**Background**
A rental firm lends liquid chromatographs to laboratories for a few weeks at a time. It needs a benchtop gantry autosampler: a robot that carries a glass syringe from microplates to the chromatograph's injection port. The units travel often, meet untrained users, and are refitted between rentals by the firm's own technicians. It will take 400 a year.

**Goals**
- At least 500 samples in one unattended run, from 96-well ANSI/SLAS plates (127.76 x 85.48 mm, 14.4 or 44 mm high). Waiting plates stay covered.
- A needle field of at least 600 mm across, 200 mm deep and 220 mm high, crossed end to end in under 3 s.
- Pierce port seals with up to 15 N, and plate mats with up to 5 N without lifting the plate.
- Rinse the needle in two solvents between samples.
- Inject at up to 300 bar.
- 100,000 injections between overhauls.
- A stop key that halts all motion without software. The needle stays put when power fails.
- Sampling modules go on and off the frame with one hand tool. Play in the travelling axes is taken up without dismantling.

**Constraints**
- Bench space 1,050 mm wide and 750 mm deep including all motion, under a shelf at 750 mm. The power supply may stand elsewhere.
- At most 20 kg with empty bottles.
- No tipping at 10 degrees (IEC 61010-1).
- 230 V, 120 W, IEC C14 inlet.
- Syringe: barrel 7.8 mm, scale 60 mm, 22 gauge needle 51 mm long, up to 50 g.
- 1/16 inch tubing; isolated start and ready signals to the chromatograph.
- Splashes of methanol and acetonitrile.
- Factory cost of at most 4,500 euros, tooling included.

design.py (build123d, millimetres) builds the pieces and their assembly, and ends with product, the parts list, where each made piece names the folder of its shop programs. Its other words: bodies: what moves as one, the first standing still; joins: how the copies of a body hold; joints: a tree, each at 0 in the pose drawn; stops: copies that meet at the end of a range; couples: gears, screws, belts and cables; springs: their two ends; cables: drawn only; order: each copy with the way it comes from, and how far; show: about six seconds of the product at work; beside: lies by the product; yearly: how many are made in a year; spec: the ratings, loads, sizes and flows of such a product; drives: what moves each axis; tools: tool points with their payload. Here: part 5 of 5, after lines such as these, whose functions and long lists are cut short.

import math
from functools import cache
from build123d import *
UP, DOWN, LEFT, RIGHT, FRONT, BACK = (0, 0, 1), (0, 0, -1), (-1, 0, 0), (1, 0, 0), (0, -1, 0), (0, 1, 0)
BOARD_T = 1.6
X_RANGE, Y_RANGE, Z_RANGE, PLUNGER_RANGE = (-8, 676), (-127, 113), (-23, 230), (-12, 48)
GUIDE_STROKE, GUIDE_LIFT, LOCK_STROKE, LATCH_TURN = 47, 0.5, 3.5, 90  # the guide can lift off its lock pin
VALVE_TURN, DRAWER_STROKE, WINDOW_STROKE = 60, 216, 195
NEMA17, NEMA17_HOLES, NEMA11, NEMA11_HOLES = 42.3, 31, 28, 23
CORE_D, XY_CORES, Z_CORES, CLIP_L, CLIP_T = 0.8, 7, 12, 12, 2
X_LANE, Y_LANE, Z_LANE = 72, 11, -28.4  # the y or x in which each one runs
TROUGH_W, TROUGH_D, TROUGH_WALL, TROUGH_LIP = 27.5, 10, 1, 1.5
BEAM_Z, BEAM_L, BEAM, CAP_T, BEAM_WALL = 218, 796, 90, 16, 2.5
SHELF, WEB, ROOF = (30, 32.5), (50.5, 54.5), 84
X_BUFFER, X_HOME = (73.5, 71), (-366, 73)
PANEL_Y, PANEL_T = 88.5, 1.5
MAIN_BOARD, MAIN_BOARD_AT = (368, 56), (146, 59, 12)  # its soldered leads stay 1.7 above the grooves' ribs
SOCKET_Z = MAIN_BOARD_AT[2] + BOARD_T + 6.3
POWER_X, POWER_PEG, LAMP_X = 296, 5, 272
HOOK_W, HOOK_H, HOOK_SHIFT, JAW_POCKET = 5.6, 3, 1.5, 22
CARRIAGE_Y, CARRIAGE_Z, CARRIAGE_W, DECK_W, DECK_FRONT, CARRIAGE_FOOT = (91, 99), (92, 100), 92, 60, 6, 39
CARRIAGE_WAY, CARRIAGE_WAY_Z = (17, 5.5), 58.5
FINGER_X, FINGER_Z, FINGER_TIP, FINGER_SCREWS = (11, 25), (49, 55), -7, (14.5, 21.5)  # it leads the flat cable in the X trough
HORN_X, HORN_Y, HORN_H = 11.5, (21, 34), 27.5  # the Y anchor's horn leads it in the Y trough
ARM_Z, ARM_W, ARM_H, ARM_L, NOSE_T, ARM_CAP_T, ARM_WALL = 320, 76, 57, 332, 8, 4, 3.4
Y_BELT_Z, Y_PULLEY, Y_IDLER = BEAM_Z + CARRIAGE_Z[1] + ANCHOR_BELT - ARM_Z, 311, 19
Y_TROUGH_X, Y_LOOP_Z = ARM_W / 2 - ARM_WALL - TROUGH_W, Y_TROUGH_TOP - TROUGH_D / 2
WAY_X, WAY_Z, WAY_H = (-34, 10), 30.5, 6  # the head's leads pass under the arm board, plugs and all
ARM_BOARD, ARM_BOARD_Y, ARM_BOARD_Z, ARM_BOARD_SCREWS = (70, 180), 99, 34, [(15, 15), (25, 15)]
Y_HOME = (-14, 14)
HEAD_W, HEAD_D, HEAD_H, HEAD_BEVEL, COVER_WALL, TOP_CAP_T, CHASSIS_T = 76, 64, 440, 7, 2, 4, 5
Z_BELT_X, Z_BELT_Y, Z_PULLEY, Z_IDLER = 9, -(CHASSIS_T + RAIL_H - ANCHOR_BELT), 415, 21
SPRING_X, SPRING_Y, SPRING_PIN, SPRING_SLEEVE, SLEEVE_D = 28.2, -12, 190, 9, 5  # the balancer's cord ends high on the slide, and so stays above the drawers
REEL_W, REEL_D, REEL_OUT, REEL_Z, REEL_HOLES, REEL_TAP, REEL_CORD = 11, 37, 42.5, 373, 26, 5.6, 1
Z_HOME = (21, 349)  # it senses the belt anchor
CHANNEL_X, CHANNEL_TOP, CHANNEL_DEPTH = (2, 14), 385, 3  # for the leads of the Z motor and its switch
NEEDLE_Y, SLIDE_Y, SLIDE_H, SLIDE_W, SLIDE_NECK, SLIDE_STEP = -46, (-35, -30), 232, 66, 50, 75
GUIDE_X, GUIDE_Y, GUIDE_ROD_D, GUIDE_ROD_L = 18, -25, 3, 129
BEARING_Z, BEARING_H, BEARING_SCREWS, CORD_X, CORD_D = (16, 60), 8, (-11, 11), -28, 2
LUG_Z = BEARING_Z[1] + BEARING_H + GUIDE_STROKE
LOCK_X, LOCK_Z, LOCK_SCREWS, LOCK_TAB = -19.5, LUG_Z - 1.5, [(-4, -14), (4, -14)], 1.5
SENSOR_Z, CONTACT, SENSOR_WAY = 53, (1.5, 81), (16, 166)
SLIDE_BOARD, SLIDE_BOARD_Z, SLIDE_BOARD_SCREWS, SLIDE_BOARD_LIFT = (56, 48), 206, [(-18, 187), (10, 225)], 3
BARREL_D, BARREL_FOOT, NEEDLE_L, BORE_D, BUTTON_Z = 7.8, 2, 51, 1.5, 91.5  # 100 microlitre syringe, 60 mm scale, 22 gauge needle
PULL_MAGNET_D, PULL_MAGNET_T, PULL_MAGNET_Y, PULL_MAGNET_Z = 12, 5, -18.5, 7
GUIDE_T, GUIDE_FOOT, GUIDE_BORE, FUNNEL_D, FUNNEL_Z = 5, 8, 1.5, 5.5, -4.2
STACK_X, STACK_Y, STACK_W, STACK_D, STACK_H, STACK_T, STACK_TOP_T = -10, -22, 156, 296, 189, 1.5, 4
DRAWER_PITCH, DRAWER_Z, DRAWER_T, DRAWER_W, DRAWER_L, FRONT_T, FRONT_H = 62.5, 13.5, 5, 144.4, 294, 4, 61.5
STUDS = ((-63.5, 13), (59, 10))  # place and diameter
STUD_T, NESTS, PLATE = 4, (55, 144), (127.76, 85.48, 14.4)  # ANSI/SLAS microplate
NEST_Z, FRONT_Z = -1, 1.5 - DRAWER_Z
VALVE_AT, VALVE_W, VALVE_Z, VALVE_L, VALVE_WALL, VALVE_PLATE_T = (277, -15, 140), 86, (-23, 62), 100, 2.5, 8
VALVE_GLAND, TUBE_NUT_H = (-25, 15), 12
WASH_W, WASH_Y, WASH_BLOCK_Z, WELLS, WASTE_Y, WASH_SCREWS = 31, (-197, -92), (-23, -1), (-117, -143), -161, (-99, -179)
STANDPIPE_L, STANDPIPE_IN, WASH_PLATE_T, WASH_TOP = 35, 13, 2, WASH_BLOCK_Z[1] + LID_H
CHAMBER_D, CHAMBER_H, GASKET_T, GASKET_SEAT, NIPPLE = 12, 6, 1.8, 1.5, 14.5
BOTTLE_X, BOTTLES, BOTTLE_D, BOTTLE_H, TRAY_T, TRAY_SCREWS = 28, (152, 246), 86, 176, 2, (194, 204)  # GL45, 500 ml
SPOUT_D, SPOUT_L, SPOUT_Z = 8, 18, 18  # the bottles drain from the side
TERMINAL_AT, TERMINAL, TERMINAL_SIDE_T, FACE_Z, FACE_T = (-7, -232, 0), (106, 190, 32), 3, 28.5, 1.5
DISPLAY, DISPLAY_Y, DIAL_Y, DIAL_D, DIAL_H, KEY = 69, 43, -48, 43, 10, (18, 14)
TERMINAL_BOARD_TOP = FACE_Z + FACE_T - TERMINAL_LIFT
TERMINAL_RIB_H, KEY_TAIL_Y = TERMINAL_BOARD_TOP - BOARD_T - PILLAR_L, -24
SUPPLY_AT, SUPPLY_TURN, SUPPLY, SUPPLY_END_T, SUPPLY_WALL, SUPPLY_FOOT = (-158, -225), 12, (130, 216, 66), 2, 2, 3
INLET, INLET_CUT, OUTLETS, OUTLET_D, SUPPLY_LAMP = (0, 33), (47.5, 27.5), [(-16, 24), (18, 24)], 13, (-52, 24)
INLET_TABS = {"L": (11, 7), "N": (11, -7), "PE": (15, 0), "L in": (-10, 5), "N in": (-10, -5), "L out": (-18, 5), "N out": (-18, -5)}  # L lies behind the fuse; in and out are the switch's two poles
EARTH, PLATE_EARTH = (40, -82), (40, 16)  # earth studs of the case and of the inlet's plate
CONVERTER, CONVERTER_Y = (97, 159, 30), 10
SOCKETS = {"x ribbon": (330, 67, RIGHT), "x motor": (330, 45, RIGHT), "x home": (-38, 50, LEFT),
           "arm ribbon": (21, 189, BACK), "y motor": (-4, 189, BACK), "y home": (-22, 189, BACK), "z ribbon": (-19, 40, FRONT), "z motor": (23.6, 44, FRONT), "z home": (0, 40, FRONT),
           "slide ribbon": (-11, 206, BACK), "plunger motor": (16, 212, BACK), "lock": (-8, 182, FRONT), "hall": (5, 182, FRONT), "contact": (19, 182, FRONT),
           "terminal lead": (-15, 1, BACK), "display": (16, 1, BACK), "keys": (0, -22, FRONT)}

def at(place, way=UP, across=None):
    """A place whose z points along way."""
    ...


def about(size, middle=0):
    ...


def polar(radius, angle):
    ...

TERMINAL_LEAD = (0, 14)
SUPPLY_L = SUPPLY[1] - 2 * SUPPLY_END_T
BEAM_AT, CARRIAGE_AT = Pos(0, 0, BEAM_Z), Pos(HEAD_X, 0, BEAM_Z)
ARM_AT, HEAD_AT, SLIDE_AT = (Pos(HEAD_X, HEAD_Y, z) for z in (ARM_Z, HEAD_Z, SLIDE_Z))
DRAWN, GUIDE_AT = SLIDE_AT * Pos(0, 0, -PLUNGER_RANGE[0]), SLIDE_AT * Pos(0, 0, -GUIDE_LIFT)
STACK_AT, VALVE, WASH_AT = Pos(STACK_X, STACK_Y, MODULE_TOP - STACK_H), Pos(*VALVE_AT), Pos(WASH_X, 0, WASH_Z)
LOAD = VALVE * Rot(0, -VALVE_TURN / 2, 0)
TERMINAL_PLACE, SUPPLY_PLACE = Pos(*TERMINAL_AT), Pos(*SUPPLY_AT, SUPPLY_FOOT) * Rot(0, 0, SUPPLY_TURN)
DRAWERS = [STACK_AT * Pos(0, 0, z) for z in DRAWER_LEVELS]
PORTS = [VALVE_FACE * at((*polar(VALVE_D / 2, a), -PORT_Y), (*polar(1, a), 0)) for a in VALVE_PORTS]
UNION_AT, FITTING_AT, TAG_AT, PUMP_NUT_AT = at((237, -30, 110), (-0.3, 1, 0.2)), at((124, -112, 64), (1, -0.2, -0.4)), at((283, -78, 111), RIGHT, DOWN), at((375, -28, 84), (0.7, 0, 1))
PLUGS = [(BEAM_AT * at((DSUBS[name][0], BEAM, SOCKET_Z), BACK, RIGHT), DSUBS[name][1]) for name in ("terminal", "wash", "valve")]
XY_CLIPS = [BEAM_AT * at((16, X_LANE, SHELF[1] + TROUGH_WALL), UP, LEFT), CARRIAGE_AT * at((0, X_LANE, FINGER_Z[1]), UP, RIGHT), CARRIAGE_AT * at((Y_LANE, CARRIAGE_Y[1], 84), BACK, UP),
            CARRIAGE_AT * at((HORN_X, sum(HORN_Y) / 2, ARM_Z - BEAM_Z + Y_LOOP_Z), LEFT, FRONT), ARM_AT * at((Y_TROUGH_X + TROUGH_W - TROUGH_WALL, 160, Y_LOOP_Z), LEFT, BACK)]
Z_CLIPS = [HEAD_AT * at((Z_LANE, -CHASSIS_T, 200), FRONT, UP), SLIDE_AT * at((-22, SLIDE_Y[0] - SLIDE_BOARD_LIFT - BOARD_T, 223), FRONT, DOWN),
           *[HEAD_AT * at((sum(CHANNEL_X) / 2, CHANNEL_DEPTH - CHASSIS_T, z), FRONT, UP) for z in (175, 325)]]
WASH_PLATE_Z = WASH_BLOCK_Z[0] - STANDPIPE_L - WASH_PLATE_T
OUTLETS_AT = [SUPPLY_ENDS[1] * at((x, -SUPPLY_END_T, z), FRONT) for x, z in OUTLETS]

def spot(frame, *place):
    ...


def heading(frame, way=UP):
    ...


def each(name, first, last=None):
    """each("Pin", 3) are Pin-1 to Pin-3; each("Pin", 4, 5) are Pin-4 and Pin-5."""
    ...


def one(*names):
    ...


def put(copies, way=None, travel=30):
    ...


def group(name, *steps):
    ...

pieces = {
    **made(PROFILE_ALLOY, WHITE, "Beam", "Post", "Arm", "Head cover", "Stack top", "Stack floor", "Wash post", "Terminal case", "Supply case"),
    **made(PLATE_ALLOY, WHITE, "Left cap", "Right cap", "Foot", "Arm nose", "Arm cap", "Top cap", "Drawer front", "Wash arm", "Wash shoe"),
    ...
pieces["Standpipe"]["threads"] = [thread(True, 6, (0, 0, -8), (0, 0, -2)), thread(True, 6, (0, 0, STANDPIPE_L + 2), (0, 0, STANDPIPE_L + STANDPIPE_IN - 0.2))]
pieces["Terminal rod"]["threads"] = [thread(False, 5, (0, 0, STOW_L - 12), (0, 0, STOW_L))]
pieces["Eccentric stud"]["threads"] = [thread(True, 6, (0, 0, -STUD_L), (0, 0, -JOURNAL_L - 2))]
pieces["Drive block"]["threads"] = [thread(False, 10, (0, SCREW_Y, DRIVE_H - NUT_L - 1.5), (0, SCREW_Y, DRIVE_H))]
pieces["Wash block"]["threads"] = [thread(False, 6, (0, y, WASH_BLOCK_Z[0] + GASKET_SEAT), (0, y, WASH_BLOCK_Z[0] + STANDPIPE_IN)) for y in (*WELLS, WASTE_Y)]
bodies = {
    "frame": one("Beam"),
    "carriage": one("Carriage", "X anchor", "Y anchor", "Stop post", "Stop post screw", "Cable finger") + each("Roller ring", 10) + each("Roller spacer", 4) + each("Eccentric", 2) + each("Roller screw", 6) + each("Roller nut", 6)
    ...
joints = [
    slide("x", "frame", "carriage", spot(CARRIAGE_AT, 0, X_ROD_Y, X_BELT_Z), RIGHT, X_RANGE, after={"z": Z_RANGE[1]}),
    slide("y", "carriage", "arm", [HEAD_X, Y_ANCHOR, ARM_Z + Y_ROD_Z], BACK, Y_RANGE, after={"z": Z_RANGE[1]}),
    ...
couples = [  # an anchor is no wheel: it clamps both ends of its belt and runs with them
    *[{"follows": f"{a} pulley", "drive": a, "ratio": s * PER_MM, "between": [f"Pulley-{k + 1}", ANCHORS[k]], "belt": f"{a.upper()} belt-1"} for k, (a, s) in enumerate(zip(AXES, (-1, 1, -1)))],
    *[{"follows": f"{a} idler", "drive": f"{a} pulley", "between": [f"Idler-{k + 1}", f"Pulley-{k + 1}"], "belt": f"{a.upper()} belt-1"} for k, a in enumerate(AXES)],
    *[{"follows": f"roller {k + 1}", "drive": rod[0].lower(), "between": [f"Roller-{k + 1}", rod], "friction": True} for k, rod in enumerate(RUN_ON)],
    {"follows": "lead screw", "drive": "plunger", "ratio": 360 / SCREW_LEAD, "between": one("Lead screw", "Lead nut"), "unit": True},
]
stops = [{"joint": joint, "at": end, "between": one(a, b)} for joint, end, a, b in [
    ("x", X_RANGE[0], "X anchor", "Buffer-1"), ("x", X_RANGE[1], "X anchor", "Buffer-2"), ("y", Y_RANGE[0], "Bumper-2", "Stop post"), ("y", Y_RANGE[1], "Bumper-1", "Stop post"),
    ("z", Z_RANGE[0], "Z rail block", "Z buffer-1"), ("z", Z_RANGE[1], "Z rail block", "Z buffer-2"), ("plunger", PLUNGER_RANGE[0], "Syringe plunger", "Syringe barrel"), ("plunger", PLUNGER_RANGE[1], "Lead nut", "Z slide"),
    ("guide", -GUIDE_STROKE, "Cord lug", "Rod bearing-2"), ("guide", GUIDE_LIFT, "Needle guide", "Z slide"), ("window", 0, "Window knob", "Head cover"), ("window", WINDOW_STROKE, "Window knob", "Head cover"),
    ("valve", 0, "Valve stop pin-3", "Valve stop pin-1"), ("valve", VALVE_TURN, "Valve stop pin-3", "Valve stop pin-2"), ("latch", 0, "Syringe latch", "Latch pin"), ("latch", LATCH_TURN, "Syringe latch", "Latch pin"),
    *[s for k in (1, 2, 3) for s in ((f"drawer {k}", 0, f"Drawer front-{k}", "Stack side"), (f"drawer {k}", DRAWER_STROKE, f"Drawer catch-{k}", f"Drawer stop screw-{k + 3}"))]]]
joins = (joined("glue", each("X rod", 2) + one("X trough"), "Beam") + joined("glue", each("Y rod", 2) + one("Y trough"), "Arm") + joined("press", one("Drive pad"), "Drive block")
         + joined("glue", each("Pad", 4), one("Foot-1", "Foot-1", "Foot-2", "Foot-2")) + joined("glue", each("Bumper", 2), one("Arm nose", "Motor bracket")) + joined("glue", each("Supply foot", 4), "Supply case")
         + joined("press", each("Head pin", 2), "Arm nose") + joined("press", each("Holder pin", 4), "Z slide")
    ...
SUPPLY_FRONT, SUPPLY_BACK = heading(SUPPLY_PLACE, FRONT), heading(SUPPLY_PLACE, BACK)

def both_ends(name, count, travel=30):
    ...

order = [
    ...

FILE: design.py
    put("@slide", FRONT, 60), put(each("Slide screw", 4), FRONT),
    {"put": one("Balance cord"), "in_place": "tied"}, put(each("Board spacer", 2), FRONT), put("Slide board", FRONT), put(each("Slide board screw", 2) + one("Wide clip-2"), FRONT),
    group("cover", put("Head cover"), group("pane", put("Window"), both_ends("Window felt", 1)), put("@pane", DOWN, 240), put("Window knob", FRONT), put("Knob washer", BACK, 70), put("Knob screw", BACK, 70)),
    put("@cover", UP, HEAD_H + 10), put("Top cap", UP), put(each("Top cap screw", 2), UP), put(each("Top cap screw", 3, 4), BACK),

    {"put": each("Clamp jaw", 4), "path": [[0, -HOOK_SHIFT, 0], [0, 0, -30]]},
    *[group(f"drawer {k}", put(f"Drawer-{k}"), put(f"Drawer magnet-{k}", BACK), put(f"Drawer front-{k}", FRONT), put([f"Pull stud-{k}", f"Small stud-{k}"], FRONT), put(each("Stud screw", 2 * k - 1, 2 * k), FRONT)) for k in (1, 2, 3)],
    group("stack top", put("Stack top"), put(each("Module clamp", 2), UP), put(each("Stack clamp screw", 4), DOWN)),
    group("stack", put("Stack floor"), put("Stack side-1", LEFT), put("Stack side-2", RIGHT), put(each("Runner", 6), FRONT, STACK_D), both_ends("Runner screw", 3), both_ends("Drawer stop screw", 3),
          [step for k in (1, 2, 3) for step in (put(f"@drawer {k}", FRONT, STACK_D + 10), put(f"Drawer catch-{k}", UP, 200))], put(each("Microplate", 2), UP, 60),
          group("stack back", put("Stack back"), put(each("Clinch nut", 2), RIGHT), put(each("Clinch nut", 3, 4), LEFT)), put("@stack back", BACK), put("@stack top", UP), both_ends("Stack screw", 8)),
    {"put": ["@stack"], "path": [[0, HOOK_SHIFT, 0], [0, 0, -6], [0, 0, -20]]},
    group("wash", put("Wash arm"), put("Wash shoe", UP), put("Wash post", UP), put("Module clamp-3", UP), put(each("Wash post screw", 2), DOWN, 100), put("Wash block", UP),
          put(each("Block gasket", 3), DOWN), put(each("Standpipe", 2) + one("Drain barb"), DOWN), put(each("Wash liner", 2), UP), put("Wash lid", UP), put(each("Block screw", 2) + each("Septum", 3), UP), put("Wash plate", DOWN),
          [step for k in (1, 2) for step in (group(f"wash valve {k}", put(f"Wash valve-{k}"), put(f"Port gasket-{k}", UP)), put(f"@wash valve {k}", DOWN))], put("Bottle tray", UP), put(each("Tray screw", 2), UP)),
    {"put": ["@wash"], "path": [[0, HOOK_SHIFT, 0], [0, 0, -26]]},
    group("valve motor", put("Valve motor plate"), put(each("Valve stop pin", 2), FRONT), put(one("Valve motor", "Valve motor shaft"), BACK), put(each("Gearhead screw", 4), FRONT),
          put("Coupling", FRONT), put(one("Coupling screw", "Valve stop pin-3"), heading(LOAD))),
    group("valve works", put("Valve front"), put(each("Valve pin", 2) + one("Valve collar"), FRONT), put(each("Valve front screw", 5, 8), BACK), put(each("Standoff", 4), BACK), put(each("Valve front screw", 4), FRONT),
          put(one("Valve body", "Valve rotor"), FRONT, 40), put("Collar screw", DOWN), put("@valve motor", BACK, 40), put(each("Motor plate screw", 4), BACK, 60)),
    group("valve drive", put("Valve sleeve"), put("Module clamp-4", UP), put(each("Valve clamp screw", 2), DOWN, 15), put("@valve works", FRONT, VALVE_L), put("Valve back", BACK), put("Grommet-1", BACK),
          put(each("Sleeve screw", 4), UP), put(each("Sleeve screw", 5, 6), LEFT), put(each("Sleeve screw", 7, 8), RIGHT),
          put("Needle port", UP), [put(f"Tube nut-{k}", heading(PORTS[k]), 12) for k in range(1, 6)]),
    {"put": ["@valve drive"], "path": [[0, HOOK_SHIFT, 0], [0, 0, -60]]}, put(each("Jaw screw", 4), FRONT, 24),
    put(each("Bottle", 2), UP, 200), *[put([f"Bottle cap-{k}"] + each("Cap insert", 4 * k - 3, 4 * k), UP) for k in (1, 2)], put(one("Tube union", "Tube fitting", "Loop tag", "Pump nut"), FRONT, 20),

    group("terminal face", put("Terminal face"), put(each("Clinch standoff", 4), UP), put("Keypad", UP), put("Display", DOWN),
          group("terminal board", put("Terminal board"), put(one("Dial encoder", "Dial shaft"), UP)), put("@terminal board", DOWN), put(each("Pillar", 4), DOWN), put("Dial", UP), put("Dial screw", FRONT)),
    *[group(f"terminal side {k}", put(f"Terminal side-{k}"), put(f"Rod nut-{k}", way)) for k, way in ((1, RIGHT), (2, LEFT))],
    group("terminal", put("Terminal case"), put("Grommet-2", BACK), put("@terminal face", RIGHT, TERMINAL[0] + 10), put(each("Pillar screw", 4), DOWN), put("@terminal side 1", LEFT), put("@terminal side 2", RIGHT), both_ends("Case screw", 4),
          group("terminal rod", put("Terminal rod"), put("Rod stud", LEFT)), put("@terminal rod", RIGHT)),
    put("@terminal", FRONT, 100),
    group("supply", put("Supply case"), put("Converter", SUPPLY_BACK, 200), put(each("Converter screw", 4) + one("Earth screw") + each("Supply foot", 4), DOWN), put("Earth washer", UP, 12), put("Earth terminal", UP, 12), put("Earth nut", UP, 12),
          group("inlet", put("Inlet plate"), put("Earth stud", SUPPLY_FRONT), [put(f"Earth {n}-2", SUPPLY_BACK, 12) for n in ("washer", "terminal", "nut")], put("Mains inlet", SUPPLY_FRONT, 40)),
          put("@inlet", SUPPLY_FRONT, 40), put(each("End plate screw", 4), SUPPLY_FRONT),
          group("outlet", put("Outlet plate"), put(each("Outlet", 2), SUPPLY_BACK), put("Supply lamp", SUPPLY_FRONT)), put("@outlet", SUPPLY_BACK), put(each("End plate screw", 5, 8) + one("Supply plug"), SUPPLY_BACK)),
    put("@supply", FRONT, 100), put(one("Terminal plug", "Wash plug", "Valve plug"), BACK, 10), put(each("Plug screw", 6), BACK, 10),
]

# Electrics
# 230 V: mains inlet, fuse in the live core -> both poles of the switch -> converter, 36 V 4.16 A -> two outlets -> supply lead -> control board, fuse 6.3 A. The mains switch cuts all drives.
# 36 V: X driver and valve driver (1.5 A each) on the control board; through a 0.5 A fuse to the two wash valves; through a 2 A fuse and two cores of the X ribbon
# to the arm board with the Y, Z and plunger drivers (1.5 A each); from there through a 0.5 A fuse and the Z ribbon to the lock.
# 5 V 0.5 A: one step-down converter each on the control board and the arm board, for processors, encoders, home switches and the terminal.
# X motor and encoder, X home switch: own leads to the control board. Y and Z motors and encoders, Y and Z home switches: own leads to the arm board.
# Plunger motor and encoder, lock solenoid, contact switch, Hall sensor: own leads to the slide board, then the Z ribbon to the arm board.
# Valve motor and encoder: valve lead. Wash valves: wash lead. Display, keys (film tail in a ZIF socket), dial: terminal board, then the coiled lead. One RS-485 bus joins terminal, control board and arm board.
# Interface: START is a relay's dry contact, 30 V 1 A; READY comes in through an optocoupler, 5 to 24 V.
# Stop: the key has a core of its own in the coiled lead. Pressed, or with the lead off, it clears a flip-flop whose output shuts down all five drivers and the lock, past every processor.
# Earth: from the inlet to the case's stud, and from there to the inlet plate's stud; from the inlet to the converter.
# Each rolling loop is drawn at the far end of its travel, the fixed flat leads as two strands, and the keyed plugs of the inner leads are left out

def via(body, frame, *points):
    return [[body, spot(frame, *p[:3])] + ([heading(frame, p[3])] if len(p) > 3 else []) for p in points]


def cable(d, finish, *runs):
    return {"d": d, "finish": finish, "through": [p for run in runs for p in run]}


def pair(d, finish, *runs):
    """Two leads side by side."""
    return [cable(d, finish, *[[[body, [p[0] + s * d / 2, *p[1:]], *way] for body, p, *way in run] for run in runs]) for s in (-1, 1)]


def through(body, clip):
    return via(body, clip, (-CLIP_L / 2, 0, CLIP_T / 2, RIGHT), (CLIP_L / 2, 0, CLIP_T / 2, RIGHT))


def along(frame, length):
    """Straight through a fitting on the frame; against its z if the length is negative."""
    return via("frame", frame, *[(0, 0, z, UP if length > 0 else DOWN) for z in about(length)])


def ribbon(cores, *runs):
    """A flat cable. Each run comes with the way across it; between two such ways it is folded."""
    offsets = [(k - (cores - 1) / 2) * CORE_D for k in range(cores)]
    return [cable(CORE_D, RIBBON, *[[[body, [round(v + off * a, 3) for v, a in zip(p, across)], *way] for body, p, *way in run] for across, run in runs]) for off in offsets]


def coil(frame, r, pitch, turns):
    return via("frame", frame, *[(*polar(r, 90 * k), pitch * k / 4, (*polar(1, 90 * k + 90), pitch / (2 * math.pi * r))) for k in range(4 * turns + 1)])


def socket(name, lift):
    x, y, way = SOCKETS[name]
    return x, y, lift, way


WORLD, RIBBON, LEAD, BEIGE, TUBE = Pos(), "#9a9ca0 plastic", "black rubber", "#cfcabb rubber", "clear"
MAIN_Z, ARM_TOP, ARM_UNDER = MAIN_BOARD_AT[2] + BOARD_T + 3, ARM_BOARD_Z + BOARD_T + 3, ARM_BOARD_Z - 3
ON_SHELF, ON_DECK, IN_CHANNEL = SHELF[1] + TROUGH_WALL + CLIP_T / 2, CARRIAGE_Z[1] + CORE_D, CHANNEL_DEPTH - CHASSIS_T - CLIP_T / 2
ON_FINGER, AT_HORN = FINGER_Z[1] + CLIP_T / 2, ARM_Z - BEAM_Z + Y_LOOP_Z
Y_STRANDS = (HORN_X - CLIP_T / 2, Y_TROUGH_X + TROUGH_W - TROUGH_WALL - CLIP_T / 2)
TABS = {name: (INLET[0] + x, 30 - SUPPLY[1] / 2, INLET[1] + z) for name, (x, z) in INLET_TABS.items()}
SLIDE_FACE = SLIDE_AT * at((0, SLIDE_Y[0], 0), FRONT, RIGHT)
SLIDE_TOP = SLIDE_BOARD_LIFT + BOARD_T + 3
PLUG_ENDS = [via("frame", p, (0, 0, 32, UP)) for p, _ in PLUGS]
PORT_ENDS = [via("frame", p, (0, 0, TUBE_NUT_H, UP)) for p in PORTS]
cables = [
    *ribbon(XY_CORES,  # 400 long in the X loop and 170 in the Y loop, each rolling in its trough at a radius of 11; in Y it stands on edge
            (BACK, via("frame", BEAM_AT, socket("x ribbon", MAIN_Z), (396, X_LANE, 22, RIGHT), (404, X_LANE, 28, UP), (396, X_LANE, ON_SHELF, LEFT)) + through("frame", XY_CLIPS[0])
             + via("frame", BEAM_AT, (-351, X_LANE, ON_SHELF, LEFT), (-362, X_LANE, (ON_SHELF + ON_FINGER) / 2, UP), (-351, X_LANE, ON_FINGER, RIGHT)) + through("carriage", XY_CLIPS[1])),
            (LEFT, via("carriage", CARRIAGE_AT, (Y_LANE, 78, ON_FINGER, BACK), (Y_LANE, 90, CARRIAGE_WAY_Z, BACK), (Y_LANE, 96, CARRIAGE_WAY_Z, BACK), (Y_LANE, 100, CARRIAGE_WAY_Z + 4, UP)) + through("carriage", XY_CLIPS[2])
             + via("carriage", CARRIAGE_AT, (Y_LANE, 100, 97, UP), (Y_LANE, 96, ON_DECK, FRONT), (Y_LANE, 72, ON_DECK, FRONT), (12, 65, 107, UP), (13, 58, 113, FRONT), (17, 40, 113, FRONT), (17.5, HORN_Y[1] + 2.5, 116.5, UP))),
            (DOWN, via("carriage", CARRIAGE_AT, (HORN_X + 2, HORN_Y[1] + 2.5, AT_HORN, LEFT)) + through("carriage", XY_CLIPS[3])
             + via("arm", ARM_AT, (Y_STRANDS[0], 23, Y_LOOP_Z, FRONT), (sum(Y_STRANDS) / 2, 12, Y_LOOP_Z, RIGHT), (Y_STRANDS[1], 23, Y_LOOP_Z, BACK)) + through("arm", XY_CLIPS[4])),
            (RIGHT, via("arm", ARM_AT, (27, 196, Y_LOOP_Z + 1, BACK), (24, 204, 31, UP), (22, 196, ARM_TOP, FRONT), (*socket("arm ribbon", ARM_TOP)[:3], FRONT)))),
    *ribbon(Z_CORES,  # 215 long in its loop
            (RIGHT, via("arm", ARM_AT, socket("z ribbon", ARM_UNDER), (Z_LANE, NOSE_T, WAY_Z, FRONT), (Z_LANE, -3, WAY_Z, FRONT), (Z_LANE, -CHASSIS_T - CLIP_T / 2, WAY_Z + 5, UP)) + through("arm", Z_CLIPS[0])
             + via("arm", HEAD_AT, (Z_LANE, -CHASSIS_T - CLIP_T / 2, 354, UP), (-25, -23, 371, FRONT), (-22, -40.6, 354, DOWN)) + through("slide", Z_CLIPS[1])
             + via("slide", SLIDE_FACE, (*socket("slide ribbon", SLIDE_TOP)[:3], FRONT)))),
    cable(3, LEAD, via("frame", BEAM_AT, socket("x motor", MAIN_Z), (395, 42, 20, RIGHT), (406, 39, 32, UP), (406, 36, 46, UP), (395.2, 32, 57, LEFT))),
    cable(3, LEAD, via("frame", BEAM_AT, socket("x home", MAIN_Z), (-100, 50, 16, LEFT), (-396, 50, 18, LEFT), (-405, 50, 28, UP), (-405, 56, 62, UP), (-396, WEB[1] + 2.5, X_HOME[1], RIGHT), (X_HOME[0] - 5, WEB[1] + 2.5, X_HOME[1], RIGHT))),
    cable(3, LEAD, via("arm", ARM_AT, socket("y motor", ARM_TOP), (-8, 270, 42, BACK), (-8, Y_PULLEY - NEMA17 / 2, 42, BACK))),
    *pair(1, LEAD, via("arm", ARM_AT, socket("y home", ARM_TOP), (-20, 197, ARM_TOP - 5, DOWN), (-22, 190, 27, FRONT), (-24, 36, 26, FRONT), (-23, 22, 24.5, FRONT), (Y_HOME[0] - 4, 14, 24, RIGHT))),
    *pair(CORE_D, LEAD, via("arm", ARM_AT, socket("z motor", ARM_UNDER), (6, 22, WAY_Z, FRONT), (6, 0, WAY_Z, FRONT), (6, IN_CHANNEL, WAY_Z + 6, UP)),
          via("arm", HEAD_AT, (6, IN_CHANNEL, 372, UP), (2, -6, 384, LEFT), (-14, -7, 388, LEFT), (-22, -22, Z_PULLEY - 4, FRONT), (Z_BELT_X - NEMA17 / 2, -40, Z_PULLEY, RIGHT))),
    *pair(CORE_D, LEAD, via("arm", ARM_AT, socket("z home", ARM_UNDER), (4, 22, WAY_Z - 1, FRONT), (8, 0, WAY_Z, FRONT), (8.5, IN_CHANNEL, WAY_Z + 4, UP), (11, IN_CHANNEL, WAY_Z + 16, UP)),
          via("arm", HEAD_AT, (11, IN_CHANNEL, 356, UP), (14, -6, 365, RIGHT), (Z_HOME[0], -7, Z_HOME[1] + 5, DOWN))),
    cable(3, LEAD, via("slide", SLIDE_FACE, socket("plunger motor", SLIDE_TOP), (18.5, 230, SLIDE_TOP, BACK), (20, 248, 4, BACK), (NEMA11 / 2, 258, -2, LEFT))),
    *pair(1.2, LEAD, via("slide", SLIDE_FACE, socket("lock", SLIDE_TOP), (-13, 174, SLIDE_TOP), (LOCK_X + 3, LOCK_Z + 10, 8, FRONT))),
    *pair(1, LEAD, via("slide", SLIDE_FACE, socket("contact", SLIDE_TOP), (SENSOR_WAY[0] + 1.1, SENSOR_WAY[1], 1, DOWN), (SENSOR_WAY[0] + 1.1, SENSOR_WAY[1], -5, DOWN), (16.5, 156, -8, FRONT), (16.5, 90, -7, FRONT), (CONTACT[0] + 5, CONTACT[1], -7, LEFT))),
    *pair(1, LEAD, via("slide", SLIDE_FACE, socket("hall", SLIDE_TOP), (11, 179.5, 6, RIGHT), (SENSOR_WAY[0] - 1.1, SENSOR_WAY[1], 1, DOWN), (SENSOR_WAY[0] - 1.1, SENSOR_WAY[1], -5, DOWN),
                       (14, 156, -9, FRONT), (14, 86, -10, FRONT), (5, 70, -9, FRONT), (5, SENSOR_Z + 4, -8, FRONT))),
    cable(5, BEIGE, via("frame", OUTLETS_AT[0], (0, 0, 30, UP)),
          via("frame", WORLD, (-170, -40, 10), (-130, 60, 3), (-110, 280, 3), (0, 320, 3), (270, 320, 3), (POWER_X, 230, 90)), via("frame", BEAM_AT, (POWER_X, 125, SOCKET_Z - 1, FRONT), (POWER_X, PANEL_Y, SOCKET_Z - 1, FRONT))),
    cable(5, BEIGE, via("terminal", TERMINAL_PLACE, socket("terminal lead", TERMINAL_BOARD_TOP + 2.5), (-8, 45, TERMINAL_LEAD[1], BACK), (TERMINAL_LEAD[0], TERMINAL[1] / 2 - 5, TERMINAL_LEAD[1], BACK), (TERMINAL_LEAD[0], TERMINAL[1] / 2 + 10, TERMINAL_LEAD[1], BACK)),
          coil(at((-30, -85, 14), RIGHT, UP), 12, 6, 14), via("frame", WORLD, (88, -50, 3), (92, 60, 3), (92, 160, 110), (66, 165, 228)), [[*PLUG_ENDS[0][0][:2], list(FRONT)]]),
    cable(4, BEIGE, PLUG_ENDS[1], via("frame", WORLD, (135, 140, 205), (150, 90, 130), (165, -20, 50), (180, -90, 10)), via("frame", WASH_AT, (-8, WELLS[0] + 4, WASH_PLATE_Z - 38, UP))),

    *pair(1.4, LEAD, via("frame", WASH_AT, (0, WELLS[0], WASH_PLATE_Z - 38, DOWN), (0, sum(WELLS) / 2, WASH_PLATE_Z - 46, FRONT), (0, WELLS[1], WASH_PLATE_Z - 38, UP))),
    cable(5, BEIGE, PLUG_ENDS[2], via("frame", WORLD, (100, 165, 200), (150, 150, 100), (235, 150, 95), (290, 135, 110), (275, 106, 150)), via("frame", VALVE, (VALVE_GLAND[0], VALVE_L + 8, VALVE_GLAND[1], FRONT), (VALVE_GLAND[0], VALVE_L - 4, VALVE_GLAND[1], FRONT), (-15, 76, 9, RIGHT))),
    cable(0.6, RIBBON, via("terminal", TERMINAL_PLACE, socket("display", TERMINAL_BOARD_TOP + 3), (20, DISPLAY_Y - DISPLAY / 2 - 5, FACE_Z - 4, BACK))),
    cable(0.3, RIBBON, via("terminal", TERMINAL_PLACE, socket("keys", TERMINAL_BOARD_TOP + 1), (0, -33, 19, FRONT), (0, -35, 21, UP), (0, -33, 23, BACK),  # folded, so that the board can be plugged before it is screwed on
                           (0, -6, 23, BACK), (0, -4, 25, UP), (0, -6, 27, FRONT), (0, KEY_TAIL_Y + 2, 27, FRONT), (0, KEY_TAIL_Y, FACE_Z + FACE_T, UP))),
    *[cable(2, finish, via("frame", SUPPLY_PLACE, (*TABS[tab], BACK), (end, CONVERTER_Y - CONVERTER[1] / 2 + 7, SUPPLY_WALL + 16, DOWN)))
      for finish, tab, end in (("brown plastic", "L out", -34), ("blue plastic", "N out", -24), ("green plastic", "PE", 28))],
    cable(2, "green plastic", via("frame", SUPPLY_PLACE, (INLET[0] + 15, -SUPPLY[1] / 2 + 28, INLET[1], DOWN), (EARTH[0] - 4, EARTH[1], SUPPLY_WALL + 1, RIGHT))),
    cable(2, "green plastic", via("frame", SUPPLY_PLACE, (EARTH[0], EARTH[1] - 4, SUPPLY_WALL + 1, FRONT), (EARTH[0], -92, 4, FRONT), (PLATE_EARTH[0], 1 - SUPPLY_L / 2, PLATE_EARTH[1] - 4, UP))),
    *[cable(2, finish, via("frame", SUPPLY_PLACE, (*TABS[pole], BACK), (*TABS[f"{pole} in"], FRONT))) for finish, pole in (("brown plastic", "L"), ("blue plastic", "N"))],
    *[cable(3, LEAD, via("frame", SUPPLY_PLACE, (10 - 4 * k, CONVERTER_Y - CONVERTER[1] / 2 + 7, SUPPLY_WALL + 16, UP), (-x, -30, 40, BACK), (-x, 80, 40, BACK), (-x, SUPPLY[1] / 2 - 12, z + 2, DOWN)))
      for k, (x, z) in enumerate(OUTLETS)],
    *pair(1.2, LEAD, via("frame", SUPPLY_PLACE, (0, CONVERTER_Y - CONVERTER[1] / 2 + 7, SUPPLY_WALL + 16, UP), (30, -30, 40, BACK), (-SUPPLY_LAMP[0], 70, 36, BACK), (-SUPPLY_LAMP[0], SUPPLY_L / 2 - 5, SUPPLY_LAMP[1], BACK))),

    # Tubes: sample loop, pump and column capillaries, valve waste, two solvents, drain
    cable(1.6, "stainless steel", PORT_ENDS[2], coil(at((244, -62, 112), (1, -0.3, -0.2), UP), 12, 5, 4), along(TAG_AT, 14), via("frame", WORLD, (318, -66, 149)), [[*PORT_ENDS[5][0][:2], heading(PORTS[5], DOWN)]]),
    cable(1.6, "stainless steel", PORT_ENDS[4], via("frame", WORLD, (322, -75, 110), (310, -130, 55), (240, -185, 14), (110, -185, 2))),
    cable(1.6, "stainless steel", PORT_ENDS[3], via("frame", WORLD, (300, -45, 100), (335, -25, 175), (368, -22, 185), (392, -25, 135)), along(PUMP_NUT_AT, -2 * TUBE_NUT_H)),
    cable(1.6, TUBE, PORT_ENDS[1], via("frame", WORLD, (236, -52, 146), (234, -56, 118)), along(UNION_AT, 24), via("frame", WORLD, (222, 40, 60), (222, 150, 2))),
    *[cable(2.4, TUBE, via("frame", WASH_AT, (BOTTLE_X - BOTTLE_D / 2 - SPOUT_L, y, TRAY_T + SPOUT_Z, LEFT), (-48 - 4 * k, y - 30, TRAY_T + SPOUT_Z, FRONT),
                           (-50 - 4 * k, 20 - 4 * k, 15 - 4 * k), (-108 - 3 * k, -50, -10)), bend, via("frame", WASH_AT, (-NIPPLE, well, WASH_PLATE_Z - 9, RIGHT)))
      for k, (y, well, bend) in enumerate(zip(BOTTLES, WELLS, (along(FITTING_AT, 20), via("frame", WASH_AT, (-90, WELLS[1] + 10, WASH_PLATE_Z + 8)))))],
    cable(6, TUBE, via("frame", WASH_AT, (0, WASTE_Y, WASH_BLOCK_Z[0] - 14, DOWN), (-20, WASTE_Y, WASH_PLATE_Z + 6, LEFT), (-55, -125, -85), (-60, -50, -120), (-60, 280, -122))),
]

# Where X, Y and Z stand with the magnet on the stud of the lowest and of the top drawer
LOW_DOCK, DOCK = ([a - b for a, b in zip(spot(p, STUDS[0][0], -FRONT_T - STUD_T, 0), spot(GUIDE_AT, 0, PULL_MAGNET_Y, PULL_MAGNET_Z - GUIDE_STROKE))] for p in DRAWERS[::2])


def landed(z, top):
    """Z at that height, with the guide's foot standing on top."""
    return {"z": z, "guide": round(top[2] - z - spot(GUIDE_AT, 0, 0, -GUIDE_T - GUIDE_FOOT)[2], 3)}


product = {
    "name": "Gantry autosampler robot for liquid chromatography",
    "yearly": 400,
    "pieces": pieces, "bodies": bodies, "joins": joins, "joints": joints, "couples": couples, "stops": stops, "order": order, "cables": cables,
    "drives": [{"joint": "x", "by": one("X motor", "X motor shaft"), "rated": 18, "peak": 25, "speed": 300},
               {"joint": "y", "by": one("Short motor", "Short motor shaft"), "rated": 16, "peak": 25, "speed": 250},
               {"joint": "z", "by": one("Short motor-2", "Short motor shaft-2"), "rated": 16, "peak": 30, "speed": 200},
               {"joint": "plunger", "by": one("Plunger motor", "Lead screw"), "rated": 40, "peak": 60, "speed": 50},
               {"joint": "lock", "by": one("Lock solenoid", "Lock pin"), "rated": 1.5, "peak": 3, "speed": 100},
               {"joint": "valve", "by": one("Valve motor", "Valve motor shaft"), "rated": 1, "peak": 1.5, "speed": 400}],
    "tools": [{"on": "Syringe needle-1", "at": spot(SLIDE_AT, 0, NEEDLE_Y, -4 - NEEDLE_L), "payload_kg": 0.05}],
    "springs": [{"copy": "Balance cord-1", "from": ["arm", spot(HEAD_AT, SPRING_X, SPRING_Y, REEL_Z)], "to": ["slide", spot(SLIDE_AT, SPRING_X, SPRING_Y, SPRING_PIN)]},
                {"copy": "Return cord-1", "from": ["slide", spot(SLIDE_AT, CORD_X, GUIDE_Y, BEARING_Z[0])], "to": ["guide", spot(SLIDE_AT, CORD_X, GUIDE_Y, LUG_Z + BEARING_H)]}],
    "beside": one("Terminal case", "Supply case"),
    "show": [{"move": move, "seconds": seconds} for seconds, move in [
        (0.4, {"z": 200, "lock": LOCK_STROKE}), (0.7, {"x": DOCK[0], "y": DOCK[1] - 8, "guide": -GUIDE_STROKE, "plunger": PLUNGER_RANGE[0]}), (0.4, {"z": LOW_DOCK[2]}), (0.1, {"y": DOCK[1]}),
        (0.15, {"y": DOCK[1] - 25, "drawer 1": 25}), (0.15, {"y": DOCK[1], "drawer 1": 0}), (0.3, {"z": DOCK[2]}),
        (0.6, {"y": DOCK[1] - 190, "drawer 3": 190}), (0.3, {"z": 200}), (0.3, {"x": 328.5, "y": 0.5}), (0.3, landed(123, spot(DRAWERS[2], 0, 0, NEST_Z + PLATE[2]))), (0.4, {"plunger": 40}),
        (0.3, {"z": 200, "guide": -GUIDE_STROKE}), (0.7, {"x": 611, "y": 111}), (0.3, landed(117, spot(PORTS[0], 0, 0, 13))), (0.4, {"plunger": PLUNGER_RANGE[0]}), (0.2, {"valve": VALVE_TURN}),
        (0.3, {"z": 200, "guide": -GUIDE_STROKE}), (0.4, {"x": 530, "y": 19}), (0.4, landed(85, spot(WASH_AT, 0, 0, WASH_TOP)))]],
    "spec": {"grams": 17100, "size": [828, None, 648], "volts": 230, "watts": 120,
             # the sample's way from the needle port into the loop
             "flows": [{"of": "water", "bar": 1, "in": spot(PORTS[0], 0, 0, 8), "out": spot(PORTS[5], 0, 0, 5), "open": {"valve": 0}, "shut": {"valve": VALVE_TURN}, "bore": 0.3}]},
}
